Visit report: film-equipment rental firm, aerial department

They rent cameras to small film crews and want an eight-rotor camera drone to hire out with them. Units go to a different pilot every week, get set down hard on grass and gravel, and come back dusty. Plan on 300 craft a year.

What they need:
- Carries their camcorder (300 g; 56 mm wide without grip and strap, 115 mm long, 60 mm high, 1/4-20 tripod socket underneath) and other cameras up to 1 kg.
- Keeps the picture level while the craft banks up to 30° either way, correcting at 60°/s or more. The camera must tilt from 30° up to straight down.
- Take-off mass below 5 kg with the 1 kg camera, which is the limit in their flying permit.
- No more than 1.2 m across the turning propellers and 500 mm high, so that it stands ready to fly in their van.
- Survives a 3 g landing with the heaviest camera, even when one side touches first.
- If one motor stops, it must still fly home.
- Control and live picture out to 1 km in clear sight.
- The pilot can tell front from rear at 100 m.
- Runs on 14.8 V lithium packs, which their chargers suit. Crews change packs in the field without tools.
- Their own bench must be able to replace a damaged arm, leg or propeller singly, with hand tools.

It flies in dry weather, in sun and dust, and often stands in wet grass.

We are a small drone maker with our own assembly room, lathes and mills. Our usual suppliers do plastic and rubber moulding, casting, sheet metal, tube work, extrusion, routing, vacuum forming, gear cutting, 3D printing, anodising and circuit-board assembly.

**Design reasoning**

**What the loads come to**

At the 5 kg limit the craft weighs 49 N, so each rotor carries 6.1 N in a hover. If one motor stops, the flight controller eases the opposite one, which turns the same way. To balance yaw, the two rotors left of that hand then carry 49/4 = 12.3 N each and the other four 6.1 N. I size the arms for 17 N, a motor's full thrust. A 3 g landing is 5 × 9.81 × 3 = 147 N. With one side touching first, two legs share it at 74 N each. The 1 kg camera at 3 g puts 30 N on its tray.

**Eight rotors inside 1.2 m**

The choice is a flat ring of eight or four arms with a rotor above and below each. At 1.2 m the four-arm craft could swing propellers of about 480 mm, with more disc area. But one struck arm then costs two rotors, and four propellers turn lower down, nearer to grass and hands. I take the ring.

Motors stand on an 800 mm circle, 306 mm apart. Propellers of 11 inches (279 mm) leave 27 mm between tips; 12-inch ones would leave 1 mm. The bought motors give 770 rpm/V, and at 20 A their torque is 20 × 9.55/770 = 0.25 N m. Neighbours turn opposite ways. Clockwise rotors get left-hand threads, so drag tightens every nut.

**Arms that come out singly**

Each arm is a 15.875 mm aluminium tube with a 0.8 mm wall. At the outer clamp the bending stress is 17 N × 312 mm / 136 mm³ = 39 MPa. The 10 mm wire hole lies further in, where both the moment and the section are about half, so the nominal stress is similar. 6061-T6 yields near 270 MPa, which leaves room for the hole's stress peak, about 3 × 39 = 117 MPa. Beyond the clamp the arm bends up 2.3 mm at full thrust; a 12.7 mm tube would double that. A bent aluminium tube also shows its damage when a unit comes back.

One bolt passes through the arm's root and two clamp it at the hub's rim. The clamp seats are smooth, so the arm slides out once those three are undone and its wires and their grommet are pulled. At the tip, two moulded pod halves close round the tube. Metal sleeves carry the motor screws' preload past the nylon.

**A hub that radio passes through**

Two 2 mm phenolic plates, 192 mm across and 20 mm apart, hold the arms. Metal or carbon plates would screen the data modem between them, whose aerial is built in; phenolic does not. The control receiver's aerial reaches out past the rim. The video sender and its whip aerial sit on a rear leg. A white ASA dome covers the boards, lets the satellite signal in and has a 20 mm vent for warm air.

**Rolling the picture round the camera**

A simple roll shaft behind the camera must clear the tray's tail, which sweeps 83 mm about the tilt axis. It would carry 30 N × 0.083 m = 2.5 N m as a cantilever. I use a hoop over the camera instead, which keeps the load in its own plane. It hangs by a curved slot on two 623 bearings, 28° each side of the crown, each loaded with 30/(2 cos 28°) = 17 N plus the cradle's share. Six small bearings on eccentrics press on its faces and take out fore-and-aft play. The slot's ends stop it at 31°.

A 72-tooth pinion drives a sector of a 230-tooth wheel on the hoop's rim, a ratio of 3.19. Sixty degrees of roll uses 192 of the servo's 200 degrees, so a higher ratio has almost no room. The camera's centre hangs 47.5 mm below the roll axis: 9.81 × 0.0475 × sin 30° = 0.23 N m, or about 0.3 with the tray, the sides and the tilt servo. Half of the servo's 0.29 N m stall torque gives 0.46 N m at the hoop. Unloaded speed is 316/3.19 = 99°/s; at 0.3 N m I expect about 67°/s.

**Tilting it**

The tray is folded from 1.9 mm 5052 sheet and hangs on two 5 mm trunnions in flanged bearings. Slots let the camera slide until it balances fore and aft. Its centre stays 7.5 mm below the axis, which needs 0.07 N m, plus a little for the tray. A second servo through 30 and 45 teeth holds 0.22 N m. The 120° of tilt uses 180 servo degrees. The port trunnion locates the tray; the starboard one floats 1.2 mm each way, so the folded width need not be exact.

**Legs, rails and packs**

Two aluminium rails under the hub carry the cradle and the legs. The cradle's cheeks and the leg yokes hang on them in rubber grommets, against rotor vibration. Four 3 mm phenolic legs are joined front to rear by spacers, because a single plate is weak sideways. At the outer yoke screw, 74 N × 103 mm on a section about 38 mm wide gives roughly 11 MPa. Tubular skids end in rubber. They are 0.5 mm thicker than the bores of their grommets, so they squeeze the rubber tight in the legs, which keeps the toes upright.

One central pack would push the cradle down by over 30 mm (pack, pad and shelf) and lengthen the legs. Two 2,700 mAh packs, fore and aft, balance each other and leave the middle to the roll gear. Hook-and-loop straps and XT90 plugs release them by hand.

**Current and wires**

One round board carries eight controllers, each with its own 40 A fuse, so a shorted one drops out alone. Lasting current is held to 90 A, or 45 A a pack, through AWG10 leads. Three AWG16 wires per motor run inside the arm, leave by a grommet and plug into the board. The tilt servo's lead and the video lead hang in slack loops, tied at the legs, so the cradle can move.

**Making 300 a year**

Clamps repeat 32 times a craft and pod halves 16 times, so moulding them in glass-filled nylon pays; their walls get 1° of draft. Propellers are moulded too, gated on the axis, then reamed. Plates and legs change outline easily, so they are routed. The dome is vacuum formed, with its band leaning 4° to release. Hoop and side members are milled, cheeks laser cut, adapters and nuts turned. Motors, servos, bearings, radios and packs are bought.

**Building and mending**

Arms go between the hub plates first. The undercarriage, built round the hoop, is bolted beneath. Motors and pods follow, then the tray with its side members, the boards, camera, dome, propellers and finally packs. A propeller needs one 10 mm spanner. With the packs off, any cable ties cut and, on one rear leg, the video sender peeled off, a leg comes off with six screws, after a skid end is pulled and the skid drawn out.

**Against the brief**

- Width and height: met, 1,079 mm of 1,200 mm and 437 mm of 500 mm.
- Mass below 5 kg: to be tested. The budget is 3.4 kg with the camcorder, 4.1 kg with a 1 kg camera. Adding up pieces and wiring gives nearer 4.9 kg, so little is spare; pieces must be lightened towards the budget before release.
- Camera size and socket: met, 56 mm between ears 164 mm apart, on a 1/4-20 screw. The 1 kg load: the servos hold it if its centre stands about 30 mm above its base, like the camcorder's; taller cameras to be tested.
- Roll and tilt range: met, 30° each way; 30° up to 90° down.
- 60°/s: 67°/s estimated, friction to be tested; over about 0.06 N m at the hoop calls for a stronger servo.
- 3 g landing: to be tested. The legs have ample strength, 11 MPa where the laminate bears about 100 MPa, but with a 0.9 mm wall like the rails' a skid's front overhang would see 74 N × 112 mm / 31.5 mm³ = 263 MPa, near yield, unless the feet reach the ground first. On gravel I can't count on that, so the skids have a 1.6 mm wall: 74 N × 112 mm / 42.9 mm³ = 193 MPa, for 18 g more.
- Flight on after a motor stops: to be tested. Two rotors need 12.3 N all the way home, but 17 N takes 25 A, allowed for seconds; the lasting 20 A gives about 17 × 20/25 = 13.6 N. That suffices on paper, but leaves only about a tenth for control.
- 1 km radio: to be tested.
- Front from rear at 100 m: a red sleeve and blue lights mark opposite arms; to be tested.
- 14.8 V, packs changed without tools: met.
- Single replacement: met for propellers, legs and arms. An arm takes longest: the root bolt's head lies under the power board, which must come off, and bolts near rails and packs are awkward. Put in from underneath, the root bolts of the four side arms would land on a cheek after about 6 mm of the 26 mm they must drop to leave the tube. So all root bolts go in from above and lift out once the board is off.
- Dust and wet grass: the motors are open and the tray stands 44 mm above the floor; to be tested. Sun: not shown, the controllers' heat under the dome has to be worked out.
- 300 a year: processes suit; not costed.

Weak spots still open: 5.4 Ah at an estimated 45 A hover is 7 minutes to empty, so crews need several pairs of packs; the firm must say whether that will do. Tilted fully up, the camera sees the front propellers, which begin about 30° above its horizon; the cradle must hang further forward if the firm needs that view clear, as the height limit leaves only 63 mm to lower it. The red arm points 22.5° left of the heading, which pilots must learn; I have yet to ask the firm if weekly changes of pilot allow it.

design.py (build123d, millimetres) builds the pieces and their assembly, and ends with product, the parts list, where each made piece names the folder of its shop programs. Its other words: bodies: what moves as one, the first standing still; joins: how the copies of a body hold; joints: a tree, each at 0 in the pose drawn; couples: gears, screws, belts and cables; order: each copy with the way it comes from, and how far; show: about six seconds of the product at work; yearly: how many are made in a year; spec: the ratings, loads, sizes and flows of such a product; drives: what moves each axis; tools: tool points with their payload; balances: it walks, flies, swims or balances; harnesses: wires and cables with their ends, holds and runs, cut to length; tolerances: datums, sizes and fits that matter, by piece. Part 1 of 3:

FILE: design.py
"""Eight-rotor camera drone with skid gear and a roll and tilt cradle. +y is the heading, +x starboard."""

import math

from build123d import *


# ---------------------------------------------------------------- general
DRAFT = 1
M3, M3_CORE, M3_CLOSE, M3_CLEAR = 3, 2.5, 3.2, 3.4
ROUTED_R = 2.5
FRAME_T = 3
ARM_WALL, TUBE_WALL, SKID_WALL = 0.8, 0.9, 1.6
ON_BASE = (Align.CENTER, Align.CENTER, Align.MIN)

# ---------------------------------------------------------------- arms and pods
ARM_COUNT, FIRST_BEARING, LIT_ARM = 8, 112.5, 4
ARM_Z, MOTOR_R = 330, 400
ARM_D, ARM_FROM, ARM_TO = 15.875, 38, 404
WINDOW_R, WIRE_R, WIRE_HOLE, WIRE_BORE, WIRE_LIP = 66, 64, 10, 8, 0.8  # the phase wires leave through a grommet
PEG_D, PEG_H, PEG_HOLE = 3, 1.2, 3.1  # clocks a tube in its saddle
SPLIT = 0.2  # half the gap that lets a pair of saddles squeeze
POD_R, POD_H, POD_WALL, POD_ROOF, POD_EDGE = 20, 12.5, 1.8, 2.2, 1.5
NECK_END, POD_PEG_X = -28, -23
POD_RIB_T, POD_RIB_PITCH = 2.1, 3.8  # twin saddle under the motor; the bolts stand between it and the neck and load both
POD_WIRE_X, POD_WIRE_W, POD_RELIEF = 9.5, 10, (8, 1)  # way for the leads, room for the shaft's clip
LIMITER_D, LIMITER_HOLE, LIMITER_HEAD = 4.5, 4.44, (7, 0.5)  # metal sleeves take the motor screws' preload past the nylon
EAR_X, EAR_Y, EAR_R = -10, 18.5, 3.8
SLEEVE_D, SLEEVE_BORE, SLEEVE_FROM, SLEEVE_TO, SLEEVE_MITRE = 20, 16, 212, 371, 60
LIGHT_FROM, LIGHT_COUNT, LIGHT_PITCH, LIGHT_WRAP, LIGHT_T, LED = 298, 6, 10, 110, 0.5, (5, 1.6, 5)
LIGHT_SLOT_R, LIGHT_SLOT = 280, (14, 5)

# ---------------------------------------------------------------- motors and propellers
MOTOR_D, MOTOR_H, MOTOR_FOOT_D, MOTOR_BASE_H, BELL_SHOULDER, BELL_TOP_D = 34, 35, 31, 6.5, 28, 20
MOTOR_HOLES, MOTOR_SHAFT, SHAFT_STUB = (25, 19), 4, 2.5  # four M3 on a 19 x 25 cross, the 2814 foot
FOOT_VENT_R, FOOT_VENT, FOOT_NOTCH_H = 12, (6, 9.6), 4  # the leads leave by the outboard one of the foot's four vents
MOTOR_TUBE_D, MOTOR_TUBE_H, MOTOR_BEARING, MOTOR_BEARING_Z = 12, 27, (4, 9, 4), (2, 23)  # 684 bearings
STATOR_D, STATOR_Z, STATOR_H, SLOTS, POLES, AIR_GAP = 28, 10, 14, 12, 14, 0.3
BELL_WALL, VENT_COUNT, VENT_D, VENT_R = 1, 6, 4.5, 13
ADAPTER_D, ADAPTER_FLANGE, ADAPTER_NECK_D, ADAPTER_SEAT = 19, 3, 10, 9.5
ADAPTER_PCD, ADAPTER_HOLE, ADAPTER_PILOT = 14.5, 2.2, 4
STUD_D, STUD_PITCH, STUD_L, STUD_THREAD = 5, 0.8, 16, 8
WASHER_T = 1
SPINNER_D, SPINNER_H, SPINNER_SKIRT, SPINNER_TIP_D, SPINNER_FLATS = 12, 14, 6, 3, 10
SPINNER_THREAD, SPINNER_DRILL, SPINNER_COLLAR = 7.5, 9.5, 4
LEFT_MARK_Z, LEFT_MARK = 1.2, (0.3, 0.6)  # the groove that marks a left-hand thread
PROP_D, PROP_PITCH = 279.4, 119.4  # 11 x 4.7 inch
PROP_HUB_D, PROP_BORE, PROP_BELOW, PROP_ABOVE = 13, 5.03, 2.5, 6.5
PROP_CORE_D, PROP_GATE_T = 4.6, 1.5  # the bore is cored up to a diaphragm gate
BLADE_CAMBER = 0.045  # undercambered NACA four-digit sections
BLADE_WALL, BLADE_BEVEL, BLADE_EDGE = 0.8, 0.8, 0.3  # the thinnest wall that fills runs out in a bevel to the trailing edge
BLADE_ROOT = [(3, 10, 4.4, 0, 0), (9, 11, 4.4, 12, 0), (17, 13, 4, 23, 0.2), (29, 19, 3, 27, 0.7)]  # radius, width, thickness, angle, camber
BLADE_SPAN = [(45, 25, 2.2), (65, 29, 1.9), (88, 28, 1.7), (110, 24, 1.5), (126, 18, 1.3), (135, 12, 1.1), (PROP_D / 2, 6, 0.9)]
BLADE_BEARINGS = [145, 130, 120, 130, 140, 150, 170, 140]

# ---------------------------------------------------------------- hub and dome
HUB_R, HUB_T = 96, 2
HUB_BORE, ARM_WINDOW, GAP_WINDOW_RS, HUB_WEB = 68, (25, 14), (47, 69), 5
ROOT_R, CLAMP_R = 46, 84  # one bolt through the root holds and clocks an arm, two clamp it at the rim
CLAMP_T, CLAMP_H, CLAMP_BOLTS, CLAMP_RIM = 7, 10, 23, 3.5
PIP_D, PIP_H, PIP_HOLE, PIP_PITCH = 2.4, 1.5, 2.5, 12  # pips on a saddle's back locate it in the plate
PRESS_NUT, PRESS_NUT_SHANK = (5.6, 1.5), (4.2, 1.5)  # M3 broaching nut for laminate, type KF2
DOME_R, DOME_H, DOME_WALL, DOME_BAND, DOME_DRAFT, DOME_SHOULDER = 95, 95, 0.85, 12, 4, (66, 69)
DOME_RIM_Z, DOME_PLAY = 0.3, 0.05  # the trimmed rim stays clear of the plate
DOME_SCATTER = 0.1  # the formed wall comes out so much thicker at the screws
DOME_VENT_D, DOME_VENT_RISE = 20, 35  # lets the controllers' warm air out at the front
HOLDER_COUNT, HOLDER_BOLT_R, HOLDER_BOLTS, HOLDER_FOOT, HOLDER_POST = 4, 84, 14, (13, 22, 2.5), (4, 10)
DOME_SCREW_Z, INSERT_D, INSERT_L, DOME_HOLE = 7, 4, 4, 3.6  # M3 heat-set insert
HUB_UNDER, HUB_TOP = ARM_Z - CLAMP_H - HUB_T, ARM_Z + CLAMP_H + HUB_T

# ---------------------------------------------------------------- boards and radios
BOARD_T, POWER_BOARD_R, POWER_POST_R, POWER_POST_H = 1.6, 84, 74, 10
LEAD_HOLE_R, LEAD_HOLE_D = 59, 10
LEAD_BEARINGS = {"Receiver": 0, "Roll": 90, "Lights": 225, "Tilt": 270, "Video sender": 315}
STACK_SIDE, STACK_HOLES, STACK_CORNER, STACK_GAP = 53, 45, 4, 15  # 45 mm flight stack pattern
PHASE_PAD_R, PHASE_PITCH, PHASE_HOLE, SOCKET_R = 68, 7, 2.2, 46
BULLET_SOCKET, PHASE_COLOURS = (4.5, 7), "red black blue"  # for a 3.5 mm bullet plug
INLET_X, INLET_Y, INLET_PITCH, INLET_HOLE = -59.5, 4.2, 12, 3.75
VOLTS, MOTOR_AMPS, PACK_AMPS = 14.8, 20, 45  # the lasting limits of one motor and of one pack
BUS_NETS = ["+5V", "SDA", "SCL", "TILT", "VSENSE", "BUZZ", "ROLL", "GND"]
POST_FLATS, POST_STUD, POST_SOCKET, DAMPER_D = 5.5, 6, 7.5, 8
RECEIVER, MODEM, RADIO_R = (18, 28, 9), (18, 26, 7), 82
TAPE = (16, 24, 2)
SENDER, SENDER_AT, SENDER_LEAN = (26, 50, 8), (108, 214), 37
AERIAL_D, AERIAL_L, SMA_D, SMA_L = 4, 60, 6.35, 5  # SMA, 1/4-36
POWER_Z = HUB_TOP + POWER_POST_H
FLIGHT_Z, NAVIGATION_Z, SATELLITE_Z = (POWER_Z + k * (BOARD_T + STACK_GAP) for k in (1, 2, 3))

# ---------------------------------------------------------------- rails, packs and landing gear
RAIL_D, RAIL_L, RAIL_X = 9.525, 200, 56
RAIL_CLAMP_Y, RAIL_CLAMP_H, RAIL_BOLTS, RAIL_CORE, RAIL_CORE_PITCH = 60, 11, 17, (3, 3.5), 6.5
RAIL_EYE, RAIL_BOSS_R, GROMMET_LIP, GROMMET_GRIP = 13, 10, 1.2, 0.5
COLLAR_D, COLLAR_BORE, COLLAR_PLAY = 14, 10, 0.2  # keep yokes and cheeks in place along the rails
RAIL_Z = HUB_UNDER - RAIL_CLAMP_H
PACK, PACK_Y, PACK_EDGE = (140, 44, 30), 71, 4
PACK_PAD, STRAP_X, STRAP_W, STRAP_T = (80, 30, 5), 26, 16, 1.2
SHELF_Z = RAIL_Z - RAIL_CLAMP_H - HUB_T
PACK_Z = SHELF_Z - PACK_PAD[2] - PACK[2] / 2
SKID_D, SKID_X, SKID_FROM, SKID_TO = 7.938, 209, -126, 146
CAP_R, CAP_NECK_D, CAP_DEPTH, CAP_GRIP = 9.5, 11.5, 12, 0.5
TOE_L, TOE_RISE, TOE_ROOT_D, TOE_TIP_D = 36, 32, 8, 6
SKID_Z, SKID_EYE, FOOT_R = CAP_R, 10.5, 9
FOOT_Z = 5.7  # the eye is open below, narrower than the skid: the skid springs, then the grommet's rubber meets the ground
LEG_Y = 32
LEG_OUTER = [(SKID_X + FOOT_R, SKID_Z), (176, 141), (84, 285)]
LEG_INNER = [(86, 220), (148, 126), (SKID_X - FOOT_R, SKID_Z)]
LEG_HEEL = (64, 230)
LEG_POSTS, YOKE_POSTS = [(202, 31), (176, 104), (129, 192)], [(106, 232), (80, 236), (75, 274)]
SPACER_D, SPACER_THREAD, SPACER_DRILL = 6.35, 8, 10
YOKE_EDGE = [(0, 242), (58, 242), (74, 227), (118, 222), (80, 287), (RAIL_X + RAIL_BOSS_R, 296)]
YOKE_TOP, YOKE_WINDOW, YOKE_PORT, YOKE_PORT_D = 301, (84, 34), (57, 262), 16

# ---------------------------------------------------------------- cradle
ROLL_Z, TILT_Z, ROLL_RANGE, TILT_UP, TILT_DOWN = 125, 85, 30, 30, 90
MODULE, PRESSURE_ANGLE, BACKLASH = 1, 20, 0.04
HOOP_TEETH, ROLL_TEETH, WHEEL_TEETH, TILT_TEETH, SECTOR_TEETH = 230, 72, 45, 30, 47
HOOP_IN, HOOP_OUT, HOOP_T, HOOP_END = 92, 113.5, 7.5, 16
HOOP_BOLT_X, HOOP_BOLT_ZS = 95.5, (21.5, 29.5)
TRACK_R, TRACK_PLAY, ROLLER_ANGLE, ROLLER = 101, 0.15, 28, (3, 10, 4)  # the hoop hangs on two 623 bearings
ROLLER_NOSE, ROLLER_SPACER_BORE = (5, 2.5), 3.1  # the spacers touch the inner rings only
GUIDE_R, GUIDE_ANGLE, GUIDE, GUIDE_RACE_D = 110.5, 48, (5, 10, 4), 6.6  # three pairs of MR105 bearings pinch the hoop's faces
ECCENTRIC_FLATS, ECCENTRIC_H, ECCENTRIC_SHOULDER, ECCENTRIC_SEAT_D = 7.938, 4.5, (6.3, 0.7), 5.005  # the seat is 5 k5
ECCENTRIC_BORE, THROW = 3.1, 0.2  # each eccentric is turned until its roller presses on the hoop, and locked by its screw
BAR_W, BAR_T, BAR_SCREWS, BAR_THREAD, BAR_DRILL = 15.875, 6.35, 10, 7.5, 9.5
CHEEK_OUT, CHEEK_T, CHEEK_TOP, CHEEK_FOOT_R, CHEEK_POST, CHEEK_HIP = 16.5, 1.9, 294, 8, (49, 262), (66, 233)
CHEEK_HORN, CHEEK_HORN_ANGLE = (113.5, 126.5), 5
CHEEK_WINDOW, CHEEK_PORT = [(4, 236), (44, 226), (57, 230), (57, 251), (42, 259), (4, 259)], (50, 281, 18, 22)
PINION_T, PINION_BORE, PINION_PORTS, PINION_PORT_D, PINION_PORT_R = 5, 8, 6, 16, 22
SERVO, SERVO_OFFSET, SERVO_ABOVE, SERVO_FLANGE, SERVO_HOLES = (40.5, 20, 37), 10.25, 7.5, (54.5, 18, 2.5), (48, 10)  # standard servo case
SERVO_WINDOW, SPLINE_D, HORN_D, HORN_T, HORN_FACE, HORN_PCD = (41.5, 21), 5.9, 20, 3, 14, 14  # 25-tooth round horn
SERVO_NM, SERVO_DUTY, SERVO_SPEED = 0.29, 0.5, 316  # stall torque, the share of it that is held for long, degrees a second
SIDE_X, SIDE_T, SIDE_FOOT_R, SIDE_HALF, SIDE_WAIST, SIDE_NECK, SIDE_TOP = 91, 13, 21, 29, (24, 48), 10, 74
SIDE_WALL, SIDE_FLOOR, SIDE_BOSS_R, SIDE_THREAD, SIDE_DRILL = 2, 1.5, 8, 7, 9
LAP_T, LAP_RELIEF = 9, 1.7  # the lap passes inside the guide rollers; the hoop's end seats on its ledge
SIDE_FLARE, SIDE_LEAD_IN = 17, 0.3
PIVOT, PIVOT_SEAT_D, PIVOT_FLANGE, PIVOT_RACE_D = (5, 10, 4), 9.985, (11.6, 0.8), 6.6  # MF105 bearings, lightly pressed; their flanges lie outboard, against the loaded tray's pull
TRUNNION_D, TRUNNION_T, TRUNNION_PCD, TRUNNION_PILOT, TRUNNION_SHOULDER_D = 24, 5.5, 16, (7.75, 1.6), 6.4
FLOAT, FLOAT_STUB_D = 1.2, 4.98  # the port bearing locates the tray; the starboard stub slides in its bearing
WHEEL_PORTS, WHEEL_PORT_D, WHEEL_PORT_R = 6, 9, 13.5
CLIP_GROOVE_D, CLIP_T, CLIP_GROOVE_W, STUB_END = 4, 0.7, 0.8, 1.5  # DIN 6799 size 4
TRAY_HALF, TRAY_T, TRAY_BEND_R, TRAY_DROP, TRAY_ARM_W, TRAY_EAR_R, TRAY_PILOT_HOLE = 84, 1.9, 1.9, 39, 40, 14, 8
TRAY_NOSE, TRAY_TAIL, TRAY_WAIST_X = (40, 42), (38, -72), 68
TRAY_SLOT, TRAY_SLOT_PITCH = (64, 6.5), 22  # a 1/4-20 tripod screw slides in them until the camera balances
CAMERA_PAD = (60, 76, 1.5)
CAMERA, TRIPOD_D, TRIPOD_PITCH, TRIPOD_DEPTH, TRIPOD_L = (56, 115, 60), 6.35, 1.27, 6.5, 8  # 1/4-20 UNC, ISO 1222
ROLL_PINION_Z = ROLL_Z + MODULE * (HOOP_TEETH + ROLL_TEETH) / 2
TILT_CENTRES = MODULE * (WHEEL_TEETH + TILT_TEETH) / 2
SERVO_RISE = math.sqrt(TILT_CENTRES**2 - SERVO_OFFSET**2)
TRAY_Z = TILT_Z - TRAY_DROP
LAP_FROM = ROLL_Z - TILT_Z + HOOP_END
SIDE_BOSS_H = PIVOT[2] - PIVOT_FLANGE[1]
CHEEK_Y = CHEEK_OUT - CHEEK_T
GUIDE_PITCH = HOOP_T + GUIDE[1]
BAR_REACH = BAR_T / 2 + ECCENTRIC_H + GUIDE[2] / 2
STUB_FROM = SIDE_X - TRAY_HALF
GROOVE_FROM = STUB_FROM + PIVOT[2]
STUB_TO = GROOVE_FROM + CLIP_GROOVE_W + STUB_END
LEG_SPACER_L, YOKE_SPACER_L, CHEEK_SPACER_L = 2 * LEG_Y - FRAME_T, 2 * LEG_Y - 3 * FRAME_T, 2 * CHEEK_Y
SHORT_COLLAR_FROM, LONG_COLLAR_FROM = CHEEK_OUT + GROMMET_LIP, LEG_SPACER_L / 2 + GROMMET_LIP
SHORT_COLLAR_L = YOKE_SPACER_L / 2 - GROMMET_LIP - COLLAR_PLAY - SHORT_COLLAR_FROM
LONG_COLLAR_L = RAIL_CLAMP_Y - CLAMP_T / 2 - COLLAR_PLAY - LONG_COLLAR_FROM
LEAD_IN = 0.4

# ---------------------------------------------------------------- wiring
SERVO_AMPS, SIGNAL_AMPS = 0.4, 0.01
QUARTER_WAVE = 31  # at 2.4 GHz
INLET_TIE_X, INLET_TIE_PITCH, INLET_TIE_D = -90, 14, 4  # holes for the ties that relieve the pack leads
LEG_TIES = [(171, 135), (118, 208)]
LEAD_R, PACK_PLUG, SERVO_LEAD = 1.3, (-138, 46, 302), (SERVO_OFFSET - SERVO[0] / 2, 0, -25)
AV_JACK_AT, AV_JACK, SENDER_SOCKET = (CAMERA[0] / 2 + 6, 6, 33), (3.6, 14), (3, 4, 4.4)  # 3.5 mm jack and JST GH


# ================================================================ helpers
def tan(degrees):
    return math.tan(math.radians(degrees))


def polar(radius, degrees):
    return radius * math.cos(math.radians(degrees)), radius * math.sin(math.radians(degrees))


def both_sides(points):
    return [(side * x, y) for side in (1, -1) for x, y in points]


def symmetric(half):
    """A closed outline from its right half, given from bottom to top."""
    half = [p for p in half if p[0]]
    return half + [(-x, y) for x, y in reversed(half)]


def drill_point(d):
    return d / 2 / tan(59)


def half_section(points):
    """A face through (radius, z) points, to be revolved about Z."""
    with BuildSketch(Plane.XZ) as section:
        with BuildLine():
            Polyline(*points, close=True)
        make_face()
    return section.sketch


def gear_outline(teeth, count=None):
    """Involute spur teeth, one centred on +X; with count, only a sector of so many."""
    pitch_r, step = MODULE * teeth / 2, 360 / teeth
    base_r, root_r, tip_r = pitch_r * math.cos(math.radians(PRESSURE_ANGLE)), pitch_r - 1.25 * MODULE, pitch_r + MODULE

    def half_angle(r):
        roll = math.acos(min(1, base_r / r))
        return math.degrees((math.pi * MODULE / 2 - BACKLASH) / (2 * pitch_r) + tan(PRESSURE_ANGLE) - math.radians(PRESSURE_ANGLE) - math.tan(roll) + roll)

    def flank(centre, side):
        return [polar(r, centre + side * half_angle(r)) for r in (root_r, pitch_r, tip_r)]

    centres = [step * (k - count // 2) for k in range(count)] if count else [step * k for k in range(teeth)]
    edges = []
    for centre in centres:
        rising, falling = flank(centre, -1), flank(centre, 1)[::-1]
        edges += [Edge.make_three_point_arc(*rising), Edge.make_line(rising[2], falling[0]), Edge.make_three_point_arc(*falling)]
        edges.append(Edge.make_line(falling[2], (0, 0) if count and centre == centres[-1] else flank(centre + step, -1)[0]))
    if count:
        edges.append(Edge.make_line((0, 0), flank(centres[0], -1)[0]))
    return Face(Wire(edges))


ARM_BEARINGS = [FIRST_BEARING - k * 360 / ARM_COUNT for k in range(ARM_COUNT)]
RAIL_BOLT_POINTS = both_sides([(RAIL_X + side * RAIL_BOLTS / 2, RAIL_CLAMP_Y) for side in (1, -1)])
ROLLER_POINTS = [(x, ROLL_Z + z) for x, z in (polar(TRACK_R, 90 + k * ROLLER_ANGLE) for k in (-1, 1))]
# Guide bars by bearing and by the way that their rollers point: the crown's lies in the track, the other two outside the hoop
BAR_STATIONS = [(90, 1), (90 - GUIDE_ANGLE, -1), (90 + GUIDE_ANGLE, -1)]
BAR_POINTS = [(x + u, ROLL_Z + z + v) for bearing, way in BAR_STATIONS for x, z in [polar(GUIDE_R - way * BAR_REACH, bearing)]
              for u, v in (polar(BAR_SCREWS / 2, bearing + turn) for turn in (90, -90))]
MOTOR_POINTS = [polar(MOTOR_HOLES[k % 2] / 2, 45 + 90 * k) for k in range(4)]
PEG_RS = (ROOT_R, MOTOR_R + POD_PEG_X)
DOME_SCREW = Plane((DOME_R - DOME_SCREW_Z * tan(DOME_DRAFT), 0, DOME_SCREW_Z), x_dir=(0, 1, 0), z_dir=(1, 0, tan(DOME_DRAFT)))
DOME_VENT = Plane((0, 0, 0), z_dir=(*polar(1, 45), tan(DOME_VENT_RISE))).offset(DOME_R + 1)


# ================================================================ hub
def gap_window():
    """The window between two arms; it lets a pack's plug through."""
    lean = 180 / ARM_COUNT
    margin = (ARM_WINDOW[1] / 2 + HUB_WEB) / math.cos(math.radians(lean))
    with BuildSketch() as window:
        Polygon(*symmetric([(r * tan(lean) - margin, r) for r in GAP_WINDOW_RS]), align=None)
        fillet(window.vertices(), 4)
    return window.sketch


def make_hub_plate():
    with BuildPart() as plate:
        with BuildSketch():
            Circle(HUB_R)
            Circle(HUB_BORE / 2, mode=Mode.SUBTRACT)
            with PolarLocations(WINDOW_R, ARM_COUNT, FIRST_BEARING):
                RectangleRounded(*ARM_WINDOW, 4, mode=Mode.SUBTRACT)
            window = gap_window()
            with PolarLocations(0, ARM_COUNT):
                add(window, mode=Mode.SUBTRACT)
        extrude(amount=HUB_T)
        for radius in (ROOT_R, CLAMP_R):
            with PolarLocations(radius, ARM_COUNT, FIRST_BEARING), GridLocations(0, PIP_PITCH, 1, 2):
                Hole(PIP_HOLE / 2)
        with PolarLocations(ROOT_R, ARM_COUNT, FIRST_BEARING):
            Hole(M3_CLOSE / 2)
        with PolarLocations(CLAMP_R, ARM_COUNT, FIRST_BEARING), GridLocations(0, CLAMP_BOLTS, 1, 2):
            Hole(M3_CLEAR / 2)
        with PolarLocations(POWER_POST_R, ARM_COUNT):
            Hole(M3_CLEAR / 2)
        with PolarLocations(HOLDER_BOLT_R, HOLDER_COUNT), GridLocations(0, HOLDER_BOLTS, 1, 2):
            Hole(M3_CLEAR / 2)
        with PolarLocations(0, 2), Locations(*RAIL_BOLT_POINTS):
            Hole(PRESS_NUT_SHANK[0] / 2)
        with GridLocations(2 * RAIL_X, 2 * RAIL_CLAMP_Y, 2, 2):
            Hole(PIP_HOLE / 2)
        with Locations((INLET_TIE_X, 0)), GridLocations(0, INLET_TIE_PITCH, 1, 3):
            Hole(INLET_TIE_D / 2)
    return plate.part


def saddle(tube_d, height, bolts, pips):
    """Half of a tube clamp: the tube lies along X, the back is at z = height."""
    with BuildPart() as clamp:
        with BuildSketch(Plane.XY.offset(SPLIT)):
            RectangleRounded(CLAMP_T, bolts + 2 * CLAMP_RIM, 3)
        extrude(amount=height - SPLIT, taper=DRAFT)
        Cylinder(tube_d / 2, 2 * CLAMP_T, rotation=(0, 90, 0), mode=Mode.SUBTRACT)
        with Locations((0, 0, height)), GridLocations(0, PIP_PITCH, 1, pips):
            Cone(PIP_D / 2, PIP_D / 2 - PIP_H * tan(DRAFT), PIP_H, align=ON_BASE)
        chamfer(clamp.edges().group_by(Axis.Z)[-1], LEAD_IN)
        with GridLocations(0, bolts, 1, 2):
            Cone(M3_CLOSE / 2 + height * tan(DRAFT), M3_CLOSE / 2, height, align=ON_BASE, mode=Mode.SUBTRACT)
    return clamp.part


def make_arm_clamp():
    """The seat is smooth, so that an arm slides out once its own three bolts are undone."""
    with BuildPart() as clamp:
        add(saddle(ARM_D, CLAMP_H, CLAMP_BOLTS, pips=2))
        Hole(M3_CLOSE / 2)
    return clamp.part


def make_rail_clamp():
    with BuildPart() as clamp:
        add(saddle(RAIL_D, RAIL_CLAMP_H, RAIL_BOLTS, pips=1))
        with Locations((0, 0, RAIL_D / 2 - PEG_H)):
            Cone(PEG_D / 2 - 0.1, PEG_D / 2, PEG_H + 0.5, align=ON_BASE)
        with BuildSketch(Plane.XY.offset(RAIL_CLAMP_H)):
            with GridLocations(0, RAIL_CORE_PITCH, 1, 2):
                RectangleRounded(*RAIL_CORE, 1)
        extrude(amount=RAIL_D / 2 + 2 - RAIL_CLAMP_H, taper=DRAFT, mode=Mode.SUBTRACT)
    return clamp.part


def dome_section(inset):
    """Half of the dome's section, so far inside its skin."""
    rim, band, top = (DOME_R - inset, 0), (DOME_R - inset - DOME_BAND * tan(DOME_DRAFT), DOME_BAND), (0, DOME_H - inset)
    shoulder = tuple(v - inset * math.sqrt(0.5) for v in DOME_SHOULDER)
    with BuildSketch(Plane.XZ) as section:
        with BuildLine():
            Polyline(top, (0, 0), rim, band)
            Spline(band, shoulder, top, tangents=[(-tan(DOME_DRAFT), 1), (-1, 0)])
        make_face()
    return section.sketch


def make_dome():
    with BuildPart() as dome:
        revolve(dome_section(0), Axis.Z)
        revolve(dome_section(DOME_WALL), Axis.Z, mode=Mode.SUBTRACT)
        split(bisect_by=Plane.XY.offset(DOME_RIM_Z))
        with PolarLocations(0, HOLDER_COUNT, 45), Locations(DOME_SCREW):
            Cylinder(DOME_HOLE / 2, 6 * DOME_WALL, mode=Mode.SUBTRACT)
        with Locations(DOME_VENT):
            Hole(DOME_VENT_D / 2, DOME_VENT_D / 2)
    return dome.part


def dome_holder_moulding():
    """An angle on the upper plate whose post fits the dome's band; the origin is on the hub's axis."""
    inner = DOME_R - DOME_WALL - DOME_PLAY
    with BuildPart() as holder:
        with BuildSketch():
            with Locations((inner, 0)):
                RectangleRounded(2 * HOLDER_FOOT[0] + 2, HOLDER_FOOT[1], 3)
        extrude(amount=HOLDER_FOOT[2], taper=DRAFT)
        with BuildSketch():
            with Locations((inner, 0)):
                RectangleRounded(2 * HOLDER_POST[0] + 1, HOLDER_POST[1], 1)
        extrude(amount=DOME_BAND - 0.5, taper=DRAFT)
        Cone(inner, inner - DOME_BAND * tan(DOME_DRAFT), DOME_BAND, align=ON_BASE, rotation=(0, 0, 180), mode=Mode.INTERSECT)
        with Locations((HOLDER_BOLT_R, 0)), GridLocations(0, HOLDER_BOLTS, 1, 2):
            Hole(M3_CLEAR / 2)
    return holder.part


def make_dome_holder():
    with BuildPart() as holder:
        add(dome_holder_moulding())
        with Locations(DOME_SCREW):
            Hole(INSERT_D / 2, HOLDER_POST[0] + 3)
    return holder.part


# ================================================================ arms
def arm_tube(lit):
    """Along X, with the origin on the hub's axis."""
    with BuildPart() as arm:
        with BuildSketch(Plane.YZ.offset(ARM_FROM)):
            Circle(ARM_D / 2)
            Circle(ARM_D / 2 - ARM_WALL, mode=Mode.SUBTRACT)
        extrude(amount=ARM_TO - ARM_FROM)
        with Locations(*[(r, 0) for r in PEG_RS]):
            Hole(PEG_HOLE / 2)
        with BuildSketch():
            with Locations((WIRE_R, 0)):
                Circle(WIRE_HOLE / 2)
        extrude(amount=ARM_D, mode=Mode.SUBTRACT)
        if lit:
            with BuildSketch(Plane.XZ):
                with Locations((LIGHT_SLOT_R, 0)):
                    SlotOverall(*LIGHT_SLOT)
            extrude(amount=ARM_D, mode=Mode.SUBTRACT)
    return arm.part


def make_arm():
    return arm_tube(lit=False)


def make_light_arm():
    return arm_tube(lit=True)


def make_wire_grommet():
    """As it lies in the arm's wall; the arm runs along X."""
    outer, inner, lip = ARM_D / 2, ARM_D / 2 - ARM_WALL, WIRE_HOLE / 2 + WIRE_LIP
    with BuildPart() as ring:
        with BuildSketch(Plane.YZ):
            Circle(outer + WIRE_LIP)
            Circle(outer, mode=Mode.SUBTRACT)
            Circle(inner)
        extrude(amount=2 * lip, both=True)
        Cylinder(lip, ARM_D, align=ON_BASE, mode=Mode.INTERSECT)
        Cylinder(WIRE_HOLE / 2, ARM_D, align=ON_BASE)
        with BuildSketch(Plane.YZ):
            Circle(outer + WIRE_LIP)
            Circle(inner - WIRE_LIP, mode=Mode.SUBTRACT)
        extrude(amount=2 * lip, both=True, mode=Mode.INTERSECT)
        Cylinder(WIRE_BORE / 2, ARM_D, align=ON_BASE, mode=Mode.SUBTRACT)
    return ring.part


def make_heading_sleeve():
    with BuildPart() as sleeve:
        with BuildSketch(Plane.YZ.offset(SLEEVE_TO)):
            Circle(SLEEVE_D / 2)
            Circle(SLEEVE_BORE / 2, mode=Mode.SUBTRACT)
        extrude(amount=SLEEVE_FROM - SLEEVE_TO - SLEEVE_D)
        split(bisect_by=Plane((SLEEVE_FROM, 0, 0), z_dir=(1, -tan(SLEEVE_MITRE), 0)))
    return sleeve.part


def make_pod_half():
    """Two of these close round the arm's tip; the upper one carries the motor."""
    lean, inner, ceiling = POD_H * tan(DRAFT), POD_R - POD_WALL, POD_H - POD_ROOF
    neck_r = ARM_D / 2 + POD_WALL
    with BuildPart() as pod:
        revolve(half_section([(0, 0), (POD_R, 0), (POD_R - lean, POD_H), (0, POD_H)]), Axis.Z)
        fillet(pod.edges().sort_by(Axis.Z)[-1], POD_EDGE)
        with BuildSketch(Plane.YZ.offset(NECK_END)):
            Circle(neck_r)
        extrude(amount=-NECK_END / 2)
        split(bisect_by=Plane((NECK_END, 0, 0), z_dir=(1, 0, -tan(DRAFT))))
        split(bisect_by=Plane.XY.offset(SPLIT))
        revolve(half_section([(0, 0), (inner, 0), (inner - lean, ceiling - 0.6), (inner - lean - 0.6, ceiling), (0, ceiling)]), Axis.Z, mode=Mode.SUBTRACT)
        with BuildSketch(Plane.XZ):  # the twin saddle
            with Locations((0, SPLIT)), GridLocations(POD_RIB_PITCH, 0, 2, 1):
                Trapezoid(POD_RIB_T, ceiling, 90 + DRAFT, align=(Align.CENTER, Align.MIN))
        extrude(amount=EAR_Y, both=True)
        with BuildSketch(Plane.YZ.offset(-POD_RIB_PITCH / 2)):  # a spine that bears on the tube from there to the neck
            with Locations((0, SPLIT)):
                Trapezoid(POD_RIB_T, ceiling, 90 + DRAFT, align=(Align.CENTER, Align.MIN))
        extrude(amount=POD_RIB_PITCH / 2 - EAR_Y)
        with Locations((EAR_X, 0, SPLIT)), GridLocations(0, 2 * EAR_Y, 1, 2):
            Cone(EAR_R, EAR_R - lean, POD_H - SPLIT, align=ON_BASE)
            Cone(M3_CLEAR / 2 + lean, M3_CLEAR / 2, POD_H - SPLIT, align=ON_BASE, mode=Mode.SUBTRACT)
        with BuildSketch(Plane.YZ.offset(ARM_TO - MOTOR_R)):
            Circle(ARM_D / 2)
        extrude(amount=-2 * POD_R, mode=Mode.SUBTRACT)
        with Locations((POD_PEG_X, 0, ARM_D / 2 - PEG_H)):
            Cone(PEG_D / 2 - 0.1, PEG_D / 2, PEG_H + 0.5, align=ON_BASE)
        with Locations(*MOTOR_POINTS):
            Hole(LIMITER_HOLE / 2)
        with Locations((0, 0, POD_H)):
            Hole(POD_RELIEF[0] / 2, POD_RELIEF[1])
        with BuildSketch(Plane.XY.offset(POD_H)) as window:
            with Locations((POD_WIRE_X, 0)):
                Rectangle(POD_R, POD_WIRE_W, align=(Align.MIN, Align.CENTER))
            Circle(inner - 1, mode=Mode.INTERSECT)
            fillet(window.vertices(), 2)
        extrude(amount=-POD_ROOF, mode=Mode.SUBTRACT)
    return pod.part


def make_motor_sleeve():
    """Its head bears on the pod's ceiling at z = 0."""
    with BuildPart() as sleeve:
        Cylinder(LIMITER_D / 2, POD_ROOF, align=ON_BASE)
        Cylinder(LIMITER_HEAD[0] / 2, LIMITER_HEAD[1], align=(Align.CENTER, Align.CENTER, Align.MAX))
        Hole(M3_CLOSE / 2)
    return sleeve.part


def make_light_strip():
    with BuildPart() as strip:
        with BuildSketch(Plane.XY.rotated((-LIGHT_WRAP / 2, 0, 0))):
            with Locations((LIGHT_FROM, -ARM_D / 2)):
                Rectangle(LIGHT_COUNT * LIGHT_PITCH, LIGHT_T, align=(Align.MIN, Align.MAX))
        revolve(axis=Axis.X, revolution_arc=LIGHT_WRAP)
        with Locations((LIGHT_FROM + LIGHT_COUNT * LIGHT_PITCH / 2, -(ARM_D + LED[1]) / 2 - 0.05)), GridLocations(LIGHT_PITCH, 0, LIGHT_COUNT, 1):
            Box(*LED)
    return strip.part


# ================================================================ rotors
def make_motor_base():
    seat, width = MOTOR_BEARING[1] / 2, MOTOR_BEARING[2]
    low, high = MOTOR_BEARING_Z[0] + width, MOTOR_BEARING_Z[1]
    with BuildPart() as base:
        revolve(half_section([(seat, 0), (MOTOR_FOOT_D / 2, 0), (MOTOR_D / 2, 3), (MOTOR_D / 2, MOTOR_BASE_H), (MOTOR_TUBE_D / 2, MOTOR_BASE_H),
                              (MOTOR_TUBE_D / 2, MOTOR_TUBE_H), (seat, MOTOR_TUBE_H), (seat, high), (seat - 1, high), (seat - 1, low), (seat, low)]), Axis.Z)
        with Locations(*MOTOR_POINTS):
            Hole(M3 / 2)
        with BuildSketch():
            with PolarLocations(FOOT_VENT_R, 4):
                RectangleRounded(*FOOT_VENT, 1.5)
        extrude(amount=MOTOR_BASE_H, mode=Mode.SUBTRACT)
        with PolarLocations(FOOT_VENT_R, 4):
            Box(MOTOR_D / 2, FOOT_VENT[1], FOOT_NOTCH_H, align=(Align.MIN, Align.CENTER, Align.MIN), mode=Mode.SUBTRACT)
    return base.part


def make_motor_stator():
    with BuildPart() as stator:
        with BuildSketch():
            Circle(MOTOR_TUBE_D / 2 + 2)
            with PolarLocations(STATOR_D / 2 - 4, SLOTS):
                Rectangle(7, 1.8)
            with PolarLocations(STATOR_D / 2 - 0.5, SLOTS):
                Rectangle(1.6, 5.4)
            Circle(STATOR_D / 2, mode=Mode.INTERSECT)
            Circle(MOTOR_TUBE_D / 2, mode=Mode.SUBTRACT)
        extrude(amount=STATOR_H)
        with Locations((0, 0, STATOR_H / 2)), PolarLocations(STATOR_D / 2 - 3.6, SLOTS):  # the coils
            Box(4, 4, STATOR_H + 4)
    return stator.part


def make_motor_bell():
    outer, inner, rim, shaft = MOTOR_D / 2, MOTOR_D / 2 - BELL_WALL, MOTOR_BASE_H + 0.5, MOTOR_SHAFT / 2
    clip = MOTOR_BEARING_Z[0] - 0.1
    with BuildPart() as bell:
        revolve(half_section([(0, clip - 1), (shaft + 1, clip - 1), (shaft + 1, clip), (shaft, clip), (shaft, MOTOR_TUBE_H + 0.1), (shaft + 1, MOTOR_TUBE_H + 0.1),
                              (shaft + 2, MOTOR_H - 5), (inner - 3, MOTOR_H - 5), (inner, BELL_SHOULDER - 1), (inner, rim), (outer, rim), (outer, BELL_SHOULDER),
                              (BELL_TOP_D / 2, MOTOR_H), (shaft, MOTOR_H), (shaft, MOTOR_H + SHAFT_STUB), (0, MOTOR_H + SHAFT_STUB)]), Axis.Z)
        with Locations((0, 0, STATOR_Z)), PolarLocations(STATOR_D / 2 + AIR_GAP, POLES):  # the magnets
            Box(2, 5, STATOR_H, align=(Align.MIN, Align.CENTER, Align.MIN))
        with Locations((0, 0, MOTOR_H)):
            with PolarLocations(VENT_R, VENT_COUNT, 30):
                Hole(VENT_D / 2, 9)
            with PolarLocations(ADAPTER_PCD / 2, 3):
                Hole(1, 4)
    return bell.part


def adapter_profile():
    """From the stud's tip down to the flange's underside."""
    tip, stud = ADAPTER_SEAT + STUD_L, STUD_D / 2
    return [(stud - 0.6, tip), (stud, tip - 0.6), (stud, ADAPTER_SEAT), (ADAPTER_NECK_D / 2, ADAPTER_SEAT), (ADAPTER_NECK_D / 2, ADAPTER_FLANGE),
            (ADAPTER_D / 2 - 0.2, ADAPTER_FLANGE), (ADAPTER_D / 2, ADAPTER_FLANGE - 0.2), (ADAPTER_D / 2, 0)]


def make_propeller_adapter():
    pilot = MOTOR_SHAFT / 2
    with BuildPart() as adapter:
        revolve(half_section([(0, ADAPTER_SEAT + STUD_L), *adapter_profile(), (pilot + LEAD_IN, 0), (pilot, LEAD_IN), (pilot, ADAPTER_PILOT),
                              (0, ADAPTER_PILOT + drill_point(MOTOR_SHAFT))]), Axis.Z)
        with PolarLocations(ADAPTER_PCD / 2, 3):
            Hole(ADAPTER_HOLE / 2)
    return adapter.part


def marked(part, d):
    with BuildPart() as piece:
        add(part)
        with BuildSketch(Plane.XY.offset(LEFT_MARK_Z)):
            Circle(d)
            Circle(d / 2 - LEFT_MARK[0], mode=Mode.SUBTRACT)
        extrude(amount=LEFT_MARK[1], mode=Mode.SUBTRACT)
    return piece.part


def make_left_hand_adapter():
    """For the clockwise rotors, whose drag tightens a left-hand nut."""
    return marked(make_propeller_adapter(), ADAPTER_D)


def blade_stations():
    """Radius, width in plan, thickness, blade angle and camber; outside the root the pitch is constant."""
    return BLADE_ROOT + [(r, width, thick, math.degrees(math.atan(PROP_PITCH / (2 * math.pi * r))), BLADE_CAMBER * width) for r, width, thick in BLADE_SPAN]


def aerofoil(hand, width, thick, angle, camber):
    """From the trailing edge over the back, round the nose and along the face."""
    def beside_camber_line(s, half):
        y = width * (0.5 - s)
        return hand * y, y * tan(angle) + 4 * camber * s * (1 - s) + half

    points = []
    for k in range(8, -9, -1):
        s = (k / 8) ** 2
        half = 5 * thick * (0.2969 * math.sqrt(s) - 0.126 * s - 0.3516 * s**2 + 0.2843 * s**3 - 0.1036 * s**4) + s * BLADE_WALL / 2
        points.append(beside_camber_line(s * (1 - BLADE_BEVEL / width), math.copysign(half, k)))
    return [beside_camber_line(1, BLADE_EDGE / 2), *points, beside_camber_line(1, -BLADE_EDGE / 2)]


def blade(hand):
    """Along X; hand 1 lifts when it turns anticlockwise, seen from above."""
    with BuildPart() as wing:
        for radius, *section in blade_stations():
            back, *points, face = aerofoil(hand, *section)
            with BuildSketch(Plane.YZ.offset(radius)):
                with BuildLine():
                    add(Edge.make_spline([Vector(p) for p in points], parameters=list(range(len(points)))))
                    Polyline(points[-1], face, back, points[0])
                make_face()
        loft()
    return wing.part


def propeller_moulding(hand):
    hub = PROP_HUB_D / 2
    with BuildPart() as prop:
        revolve(half_section([(0, -PROP_BELOW), (hub - PROP_BELOW * tan(DRAFT), -PROP_BELOW), (hub, 0), (hub - PROP_ABOVE * tan(DRAFT), PROP_ABOVE), (0, PROP_ABOVE)]).rotate(Axis.Z, 90), Axis.Z)
        wing = blade(hand)
        with PolarLocations(0, 2):
            add(wing)
        with Locations((0, 0, PROP_ABOVE - PROP_GATE_T)):
            Cylinder(PROP_CORE_D / 2, PROP_ABOVE + PROP_BELOW, align=(Align.CENTER, Align.CENTER, Align.MAX), mode=Mode.SUBTRACT)
    return prop.part


def propeller(hand):
    with BuildPart() as prop:
        add(propeller_moulding(hand))
        Hole(PROP_BORE / 2)
    return prop.part


def make_propeller_cw():
    return propeller(-1)


def make_propeller_ccw():
    return propeller(1)


def spinner_nose_r():
    """The ogive that leaves the skirt without a crease."""
    drop, rise = (SPINNER_D - SPINNER_TIP_D) / 2, SPINNER_H - SPINNER_SKIRT
    return (drop**2 + rise**2) / (2 * drop)


def make_spinner_nut():
    core, skirt, tip = (STUD_D - STUD_PITCH) / 2, (SPINNER_D / 2, SPINNER_SKIRT), (SPINNER_TIP_D / 2, SPINNER_H)
    with BuildPart() as nut:
        with BuildSketch(Plane.XZ):
            with BuildLine():
                Polyline(tip, (0, SPINNER_H), (0, SPINNER_DRILL + drill_point(2 * core)), (core, SPINNER_DRILL), (core, SPINNER_THREAD),
                         (STUD_D / 2, SPINNER_THREAD), (STUD_D / 2, 0), (SPINNER_D / 2, 0), skirt)
                RadiusArc(skirt, tip, -spinner_nose_r())
            make_face()
        revolve(axis=Axis.Z)
        with Locations((0, 0, SPINNER_COLLAR)), GridLocations(0, SPINNER_FLATS + SPINNER_D, 1, 2):  # spanner flats
            Box(SPINNER_D, SPINNER_D, SPINNER_H, align=ON_BASE, mode=Mode.SUBTRACT)
    return nut.part


def make_left_hand_spinner_nut():
    return marked(make_spinner_nut(), SPINNER_D)


# ================================================================ boards and radios
def make_power_board():
    with BuildPart() as board:
        Cylinder(POWER_BOARD_R, BOARD_T, align=ON_BASE)
        with PolarLocations(POWER_POST_R, ARM_COUNT):
            Hole(M3_CLOSE / 2)
        with GridLocations(STACK_HOLES, STACK_HOLES, 2, 2):
            Hole(M3_CLOSE / 2)
        with Locations(*[polar(LEAD_HOLE_R, bearing) for bearing in LEAD_BEARINGS.values()]):
            Hole(LEAD_HOLE_D / 2)
        with PolarLocations(PHASE_PAD_R, ARM_COUNT, FIRST_BEARING), GridLocations(0, PHASE_PITCH, 1, 3):
            Hole(PHASE_HOLE / 2)
        with Locations((INLET_X, 0)), GridLocations(INLET_PITCH, 2 * INLET_Y, 2, 2):
            Hole(INLET_HOLE / 2)
    return board.part


def stack_board():
    with BuildPart() as board:
        with BuildSketch():
            RectangleRounded(STACK_SIDE, STACK_SIDE, STACK_CORNER)
        extrude(amount=BOARD_T)
        with GridLocations(STACK_HOLES, STACK_HOLES, 2, 2):
            Hole(M3_CLOSE / 2)
    return board.part


def make_flight_board():
    return stack_board()


def make_navigation_board():
    return stack_board()


def make_satellite_board():
    return stack_board()


def nylon_post(height):
    with BuildPart() as post:
        with BuildSketch():
            RegularPolygon(POST_FLATS / 2, 6, major_radius=False)
        extrude(amount=height)
        Cylinder(M3 / 2, 2 * POST_STUD)
        with Locations((0, 0, height)):
            Hole(M3 / 2, POST_SOCKET)
    return post.part


def make_board_post():
    return nylon_post(POWER_POST_H)


def make_stack_post():
    return nylon_post(STACK_GAP)


def make_damper():
    r = DAMPER_D / 2
    with BuildPart() as damper:
        revolve(half_section([(0, -POST_STUD), (M3 / 2, -POST_STUD), (M3 / 2, 0), (r, 0), (r, 3), (r - 1, STACK_GAP / 2), (r, STACK_GAP - 3), (r, STACK_GAP), (0, STACK_GAP)]), Axis.Z)
        with Locations((0, 0, STACK_GAP)):
            Hole(M3 / 2, POST_STUD)
    return damper.part


def pad(size, corner=2):
    with BuildPart() as flat:
        with BuildSketch():
            RectangleRounded(size[0], size[1], corner)
        extrude(amount=size[2])
    return flat.part


def make_foam_tape():
    return pad(TAPE)


def make_receiver():
    return pad(RECEIVER)


def make_data_modem():
    return pad(MODEM)


def make_video_sender():
    with BuildPart() as sender:
        Box(*SENDER, align=ON_BASE)
        fillet(sender.edges().filter_by(Axis.Z), 1.5)
        with BuildSketch(Plane.XZ.offset(SENDER[1] / 2)):
            with Locations((0, SENDER[2] / 2)):
                Circle(SMA_D / 2)
        extrude(amount=SMA_L)
        with Locations(((SENDER[0] - SENDER_SOCKET[0]) / 2, 0, SENDER[2] / 2)):
            Box(*SENDER_SOCKET, mode=Mode.SUBTRACT)
    return sender.part


def make_video_aerial():
    with BuildPart() as aerial:
        revolve(half_section([(SMA_D / 2, 0), (4, 0), (4, 9), (AERIAL_D / 2, 16), (AERIAL_D / 2, AERIAL_L), (0, AERIAL_L), (0, SMA_L + 1), (SMA_D / 2, SMA_L + 1)]), Axis.Z)
    return aerial.part


# ================================================================ rails, packs and landing gear
def tube(outside, bore, length):
    with BuildPart() as piece:
        Cylinder(outside / 2, length, align=ON_BASE)
        Hole(bore / 2)
    return piece.part


def make_rail():
    with BuildPart() as rail:
        add(tube(RAIL_D, RAIL_D - 2 * TUBE_WALL, RAIL_L))
        with Locations(Plane.XZ), Locations((0, RAIL_L / 2)), GridLocations(0, 2 * RAIL_CLAMP_Y, 1, 2):
            Hole(PEG_HOLE / 2)
    return rail.part


def make_short_collar():
    return tube(COLLAR_D, COLLAR_BORE, SHORT_COLLAR_L)


def make_long_collar():
    return tube(COLLAR_D, COLLAR_BORE, LONG_COLLAR_L)


def make_skid():
    return tube(SKID_D, SKID_D - 2 * SKID_WALL, SKID_TO - SKID_FROM)


def grommet(bore, eye, plate=FRAME_T):
    """Lies in a plate that runs from z = 0 to its thickness."""
    lip, top = eye / 2 + GROMMET_LIP, plate + GROMMET_LIP
    with BuildPart() as ring:
        revolve(half_section([(bore / 2, -GROMMET_LIP), (lip - 0.7, -GROMMET_LIP), (lip, 0), (eye / 2, 0), (eye / 2, plate), (lip, plate), (lip - 0.7, top), (bore / 2, top)]), Axis.Z)
    return ring.part


def make_battery_shelf():
    with BuildPart() as shelf:
        with BuildSketch():
            RectangleRounded(PACK[0] + 2, PACK[1], 5)
            with GridLocations(2 * STRAP_X, 0, 2, 1):
                RectangleRounded(30, 24, 5, mode=Mode.SUBTRACT)
        extrude(amount=HUB_T)
        with Locations((0, -PACK_Y)), Locations(*RAIL_BOLT_POINTS):
            Hole(M3_CLEAR / 2)
        with Locations(*both_sides([(RAIL_X, RAIL_CLAMP_Y - PACK_Y)])):
            Hole(PIP_HOLE / 2)
    return shelf.part


def make_battery_pad():
    return pad(PACK_PAD, 4)


def make_battery():
    with BuildPart() as pack:
        Box(*PACK)
        fillet(pack.edges(), PACK_EDGE)
    return pack.part


def make_battery_strap():
    """Round pack, pad and shelf; the origin is the pack's centre."""
    low, high = -PACK[2] / 2, PACK[2] / 2 + PACK_PAD[2] + HUB_T
    with BuildPart() as strap:
        for grow, mode in ((STRAP_T, Mode.ADD), (0, Mode.SUBTRACT)):
            with BuildSketch(Plane.YZ) as loop:
                with Locations((0, (low + high) / 2)):
                    Rectangle(PACK[1] + 2 * grow, high - low + 2 * grow)
                fillet(loop.vertices().group_by(Axis.Y)[0], PACK_EDGE + grow)
                if grow:
                    fillet(loop.vertices().group_by(Axis.Y)[-1], grow)
            extrude(amount=STRAP_W / 2, both=True, mode=mode)
    return strap.part


def rail_lug(edge):
    """The corners of the lug round the right rail, from its outer side to the plate's top edge."""
    top = RAIL_Z + RAIL_BOSS_R
    return [(RAIL_X + RAIL_BOSS_R, top), (RAIL_X - RAIL_BOSS_R + 2, top), (RAIL_X - 2 * RAIL_BOSS_R, edge)]


def make_yoke():
    with BuildPart() as yoke:
        with BuildSketch() as outline:
            Polygon(*symmetric(YOKE_EDGE + rail_lug(YOKE_TOP)), align=None)
            fillet(outline.vertices(), 6)
            with Locations((0, ROLL_PINION_Z - 3)):
                RectangleRounded(*YOKE_WINDOW, 6, mode=Mode.SUBTRACT)
            with Locations(*both_sides([YOKE_PORT])):
                Circle(YOKE_PORT_D / 2, mode=Mode.SUBTRACT)
        extrude(amount=FRAME_T)
        with Locations(*both_sides([(RAIL_X, RAIL_Z)])):
            Hole(RAIL_EYE / 2)
        with Locations(*both_sides(YOKE_POSTS)):
            Hole(M3_CLEAR / 2)
    return yoke.part

def make_leg():
    with BuildPart() as leg:
        with BuildSketch() as outline:
            with BuildLine():
                ThreePointArc(*LEG_OUTER)
                Polyline(LEG_OUTER[2], (LEG_HEEL[0], LEG_OUTER[2][1]), LEG_HEEL, LEG_INNER[0])
                ThreePointArc(*LEG_INNER)
                ThreePointArc(LEG_INNER[2], (SKID_X, SKID_Z - FOOT_R), LEG_OUTER[0])
            make_face()
            fillet(outline.vertices().filter_by_position(Axis.Y, ROLL_Z, ARM_Z), 8)
            with Locations((SKID_X, SKID_Z)):
                Circle(SKID_EYE / 2, mode=Mode.SUBTRACT)
            split(bisect_by=Plane.ZX.offset(FOOT_Z))
        extrude(amount=FRAME_T)
        with Locations(*LEG_POSTS, *YOKE_POSTS):
            Hole(M3_CLEAR / 2)
    return leg.part


def spacer(length):
    """A round post, tapped M3 at both ends."""
    with BuildPart() as post:
        Cylinder(SPACER_D / 2, length, align=ON_BASE)
        chamfer(post.edges().filter_by(GeomType.CIRCLE), LEAD_IN)
        hole = [(0, 0), (M3 / 2, 0), (M3 / 2, SPACER_THREAD), (M3_CORE / 2, SPACER_THREAD), (M3_CORE / 2, SPACER_DRILL), (0, SPACER_DRILL + drill_point(M3_CORE))]
        revolve(half_section(hole), Axis.Z, mode=Mode.SUBTRACT)
        revolve(half_section([(r, length - z) for r, z in hole]), Axis.Z, mode=Mode.SUBTRACT)
    return post.part


def make_leg_spacer():
    return spacer(LEG_SPACER_L)


def make_yoke_spacer():
    return spacer(YOKE_SPACER_L)


def make_cheek_spacer():
    return spacer(CHEEK_SPACER_L)


def skid_end(toe):
    """A rubber ball whose socket opens toward -X; the skid ends at its centre."""
    with BuildPart() as cap:
        Sphere(CAP_R, rotation=(0, 0, -90))
        with BuildSketch(Plane.YZ):
            Circle(CAP_NECK_D / 2)
        extrude(amount=-CAP_DEPTH)
        if toe:
            with Locations(Plane((0, 0, 0), z_dir=(*polar(1, TOE_RISE), 0))):
                Cone(TOE_ROOT_D / 2, TOE_TIP_D / 2, TOE_L, align=ON_BASE)
            fillet(cap.edges().filter_by(GeomType.CIRCLE).sort_by(Axis.X)[-1], TOE_TIP_D / 2 - 0.5)
        with BuildSketch(Plane.YZ):
            Circle((SKID_D - CAP_GRIP) / 2)
        extrude(amount=-CAP_DEPTH, mode=Mode.SUBTRACT)
    return cap.part


def make_skid_cap():
    return skid_end(toe=False)


def make_skid_toe():
    return skid_end(toe=True)


# ================================================================ cradle
def make_cheek():
    foot = (ROLLER_POINTS[0][0], ROLLER_POINTS[0][1] - CHEEK_FOOT_R)
    low, high = (90 - GUIDE_ANGLE + side * CHEEK_HORN_ANGLE for side in (-1, 1))
    horn = [(x, ROLL_Z + z) for x, z in (polar(CHEEK_HORN[0], low), polar(CHEEK_HORN[1], low), polar(CHEEK_HORN[1], high))]
    with BuildPart() as cheek:
        with BuildSketch() as outline:
            Polygon(*symmetric([foot, *horn, CHEEK_HIP, *rail_lug(CHEEK_TOP)]), align=None)
            with Locations((0, ROLL_Z)):
                Circle(TRACK_R - CHEEK_FOOT_R, mode=Mode.SUBTRACT)
            window = Polygon(*CHEEK_WINDOW, align=None, mode=Mode.SUBTRACT)
            mirror(window, Plane.YZ, mode=Mode.SUBTRACT)
            with Locations(*both_sides([CHEEK_PORT[:2]])):
                Rectangle(*CHEEK_PORT[2:], mode=Mode.SUBTRACT)
            fillet(outline.vertices(), 5)
            with Locations((SERVO_OFFSET, ROLL_PINION_Z)):
                RectangleRounded(*SERVO_WINDOW, ROUTED_R, mode=Mode.SUBTRACT)
        extrude(amount=CHEEK_T)
        with Locations(*both_sides([(RAIL_X, RAIL_Z)])):
            Hole(RAIL_EYE / 2)
        with Locations(*ROLLER_POINTS, *BAR_POINTS):
            Hole(M3_CLOSE / 2)
        with Locations(*both_sides([CHEEK_POST])):
            Hole(M3_CLEAR / 2)
        with Locations((SERVO_OFFSET, ROLL_PINION_Z)), GridLocations(*SERVO_HOLES, 2, 2):
            Hole(M3_CLEAR / 2)
    return cheek.part


def hoop_blank():
    """The hoop before its teeth are cut; +X points to the crown, and the origin is on the roll axis."""
    tip_r, sector = MODULE * (HOOP_TEETH / 2 + 1), 180 * SECTOR_TEETH / HOOP_TEETH
    track = ROLLER_ANGLE + ROLL_RANGE + 1
    with BuildPart() as hoop:
        with BuildSketch():
            Circle(tip_r)
            Polygon((0, 0), polar(2 * tip_r, -sector), polar(2 * tip_r, sector), align=None, mode=Mode.INTERSECT)
            Circle(HOOP_OUT)
            Circle(HOOP_IN, mode=Mode.SUBTRACT)
            split(bisect_by=Plane.YZ.offset(HOOP_END))
            with BuildLine(mode=Mode.PRIVATE):
                way = CenterArc((0, 0), TRACK_R - TRACK_PLAY / 2, -track, 2 * track)  # the outer wall rests on the rollers
            SlotArc(way, ROLLER[1] + TRACK_PLAY, mode=Mode.SUBTRACT)
        extrude(amount=HOOP_T)
        with Locations(*[(z, x) for x, z in both_sides([(HOOP_BOLT_X, z) for z in HOOP_BOLT_ZS])]):
            Hole(M3_CLEAR / 2)
    return hoop.part


def make_hoop():
    with BuildPart() as hoop:
        add(hoop_blank())
        with BuildSketch():
            add(gear_outline(HOOP_TEETH, SECTOR_TEETH))
            Circle(HOOP_OUT + 0.1)
        extrude(amount=HOOP_T, mode=Mode.INTERSECT)
    return hoop.part


def roller_spacer_profile():
    """From the roller out to the cheek; z = 0 is the hoop's middle plane."""
    nose, start = ROLLER_NOSE[0] / 2, ROLLER[2] / 2
    return [(nose, start), (nose, start + ROLLER_NOSE[1]), (SPACER_D / 2, start + ROLLER_NOSE[1] + 1), (SPACER_D / 2, CHEEK_Y)]


def make_roller_spacer():
    with BuildPart() as sleeve:
        revolve(half_section([(ROLLER_SPACER_BORE / 2, ROLLER[2] / 2), *roller_spacer_profile(), (ROLLER_SPACER_BORE / 2, CHEEK_Y)]), Axis.Z)
    return sleeve.part


def make_guide_bar():
    """Spans the cheeks along Z and carries a guide roller on each side of the hoop, toward +Y."""
    with BuildPart() as bar:
        Box(BAR_W, BAR_T, CHEEK_SPACER_L)
        for turn in (0, 180):
            with Locations(Rot(turn, 0, 0) * Pos(0, 0, CHEEK_Y)), GridLocations(BAR_SCREWS, 0, 2, 1):
                Hole(M3_CORE / 2, BAR_DRILL)
                Hole(M3 / 2, BAR_THREAD)
        with Locations(Plane.XZ), Locations((THROW, 0)), GridLocations(0, GUIDE_PITCH, 1, 2):
            Hole(M3 / 2)
    return bar.part


def eccentric_profile():
    """From the tip of the bearing's seat down to the hexagon."""
    seat, shoulder, top = ECCENTRIC_SEAT_D / 2, ECCENTRIC_SHOULDER[0] / 2, ECCENTRIC_H + GUIDE[2]
    return [(seat - 0.1, top), (seat, top - LEAD_IN), (seat, ECCENTRIC_H), (shoulder, ECCENTRIC_H), (shoulder, ECCENTRIC_H - ECCENTRIC_SHOULDER[1])]


def make_eccentric():
    profile = eccentric_profile()
    with BuildPart() as bush:
        with BuildSketch():
            RegularPolygon(ECCENTRIC_FLATS / 2, 6, major_radius=False)
        extrude(amount=profile[-1][1])
        revolve(half_section([(0, profile[0][1]), *profile, (0, profile[-1][1])]), Axis.Z)
        with Locations((THROW, 0)):
            Hole(ECCENTRIC_BORE / 2)
    return bush.part


def pinion(teeth, ports):
    with BuildPart() as gear:
        extrude(gear_outline(teeth), PINION_T, dir=(0, 0, 1))
        Hole(PINION_BORE / 2)
        with PolarLocations(HORN_PCD / 2, 2):
            Hole(M3_CLOSE / 2)
        if ports:
            with PolarLocations(PINION_PORT_R, ports):
                Hole(PINION_PORT_D / 2)
    return gear.part


def make_roll_pinion():
    return pinion(ROLL_TEETH, PINION_PORTS)


def make_tilt_pinion():
    return pinion(TILT_TEETH, 0)


def make_servo_case():
    """The output's axis is Z, and the flange seats at z = 0."""
    with BuildPart() as case:
        with BuildSketch(Plane.XY.offset(SERVO_ABOVE)):
            with Locations((SERVO_OFFSET, 0)):
                RectangleRounded(*SERVO[:2], 2)
        extrude(amount=-SERVO[2])
        with BuildSketch():
            with Locations((SERVO_OFFSET, 0)):
                RectangleRounded(*SERVO_FLANGE[:2], 1)
                with GridLocations(*SERVO_HOLES, 2, 2):
                    Circle(M3_CLEAR / 2, mode=Mode.SUBTRACT)
        extrude(amount=-SERVO_FLANGE[2])
        with Locations((0, 0, SERVO_ABOVE)):
            Cylinder(6.5, 3)
            Hole(SPLINE_D / 2 + 0.05, 8)
    return case.part


def make_servo_horn():
    back, pilot = HORN_FACE - HORN_T, PINION_BORE / 2 - 0.025
    with BuildPart() as horn:
        revolve(half_section([(0, 0), (SPLINE_D / 2, 0), (SPLINE_D / 2, SERVO_ABOVE + 1.7), (4.5, SERVO_ABOVE + 1.7), (4.5, back), (HORN_D / 2, back), (HORN_D / 2, HORN_FACE),
                              (pilot, HORN_FACE), (pilot, HORN_FACE + 2), (pilot - LEAD_IN, HORN_FACE + 2 + LEAD_IN), (0, HORN_FACE + 2 + LEAD_IN)]), Axis.Z)
        with PolarLocations(HORN_PCD / 2, 2):
            Hole(M3 / 2)
    return horn.part
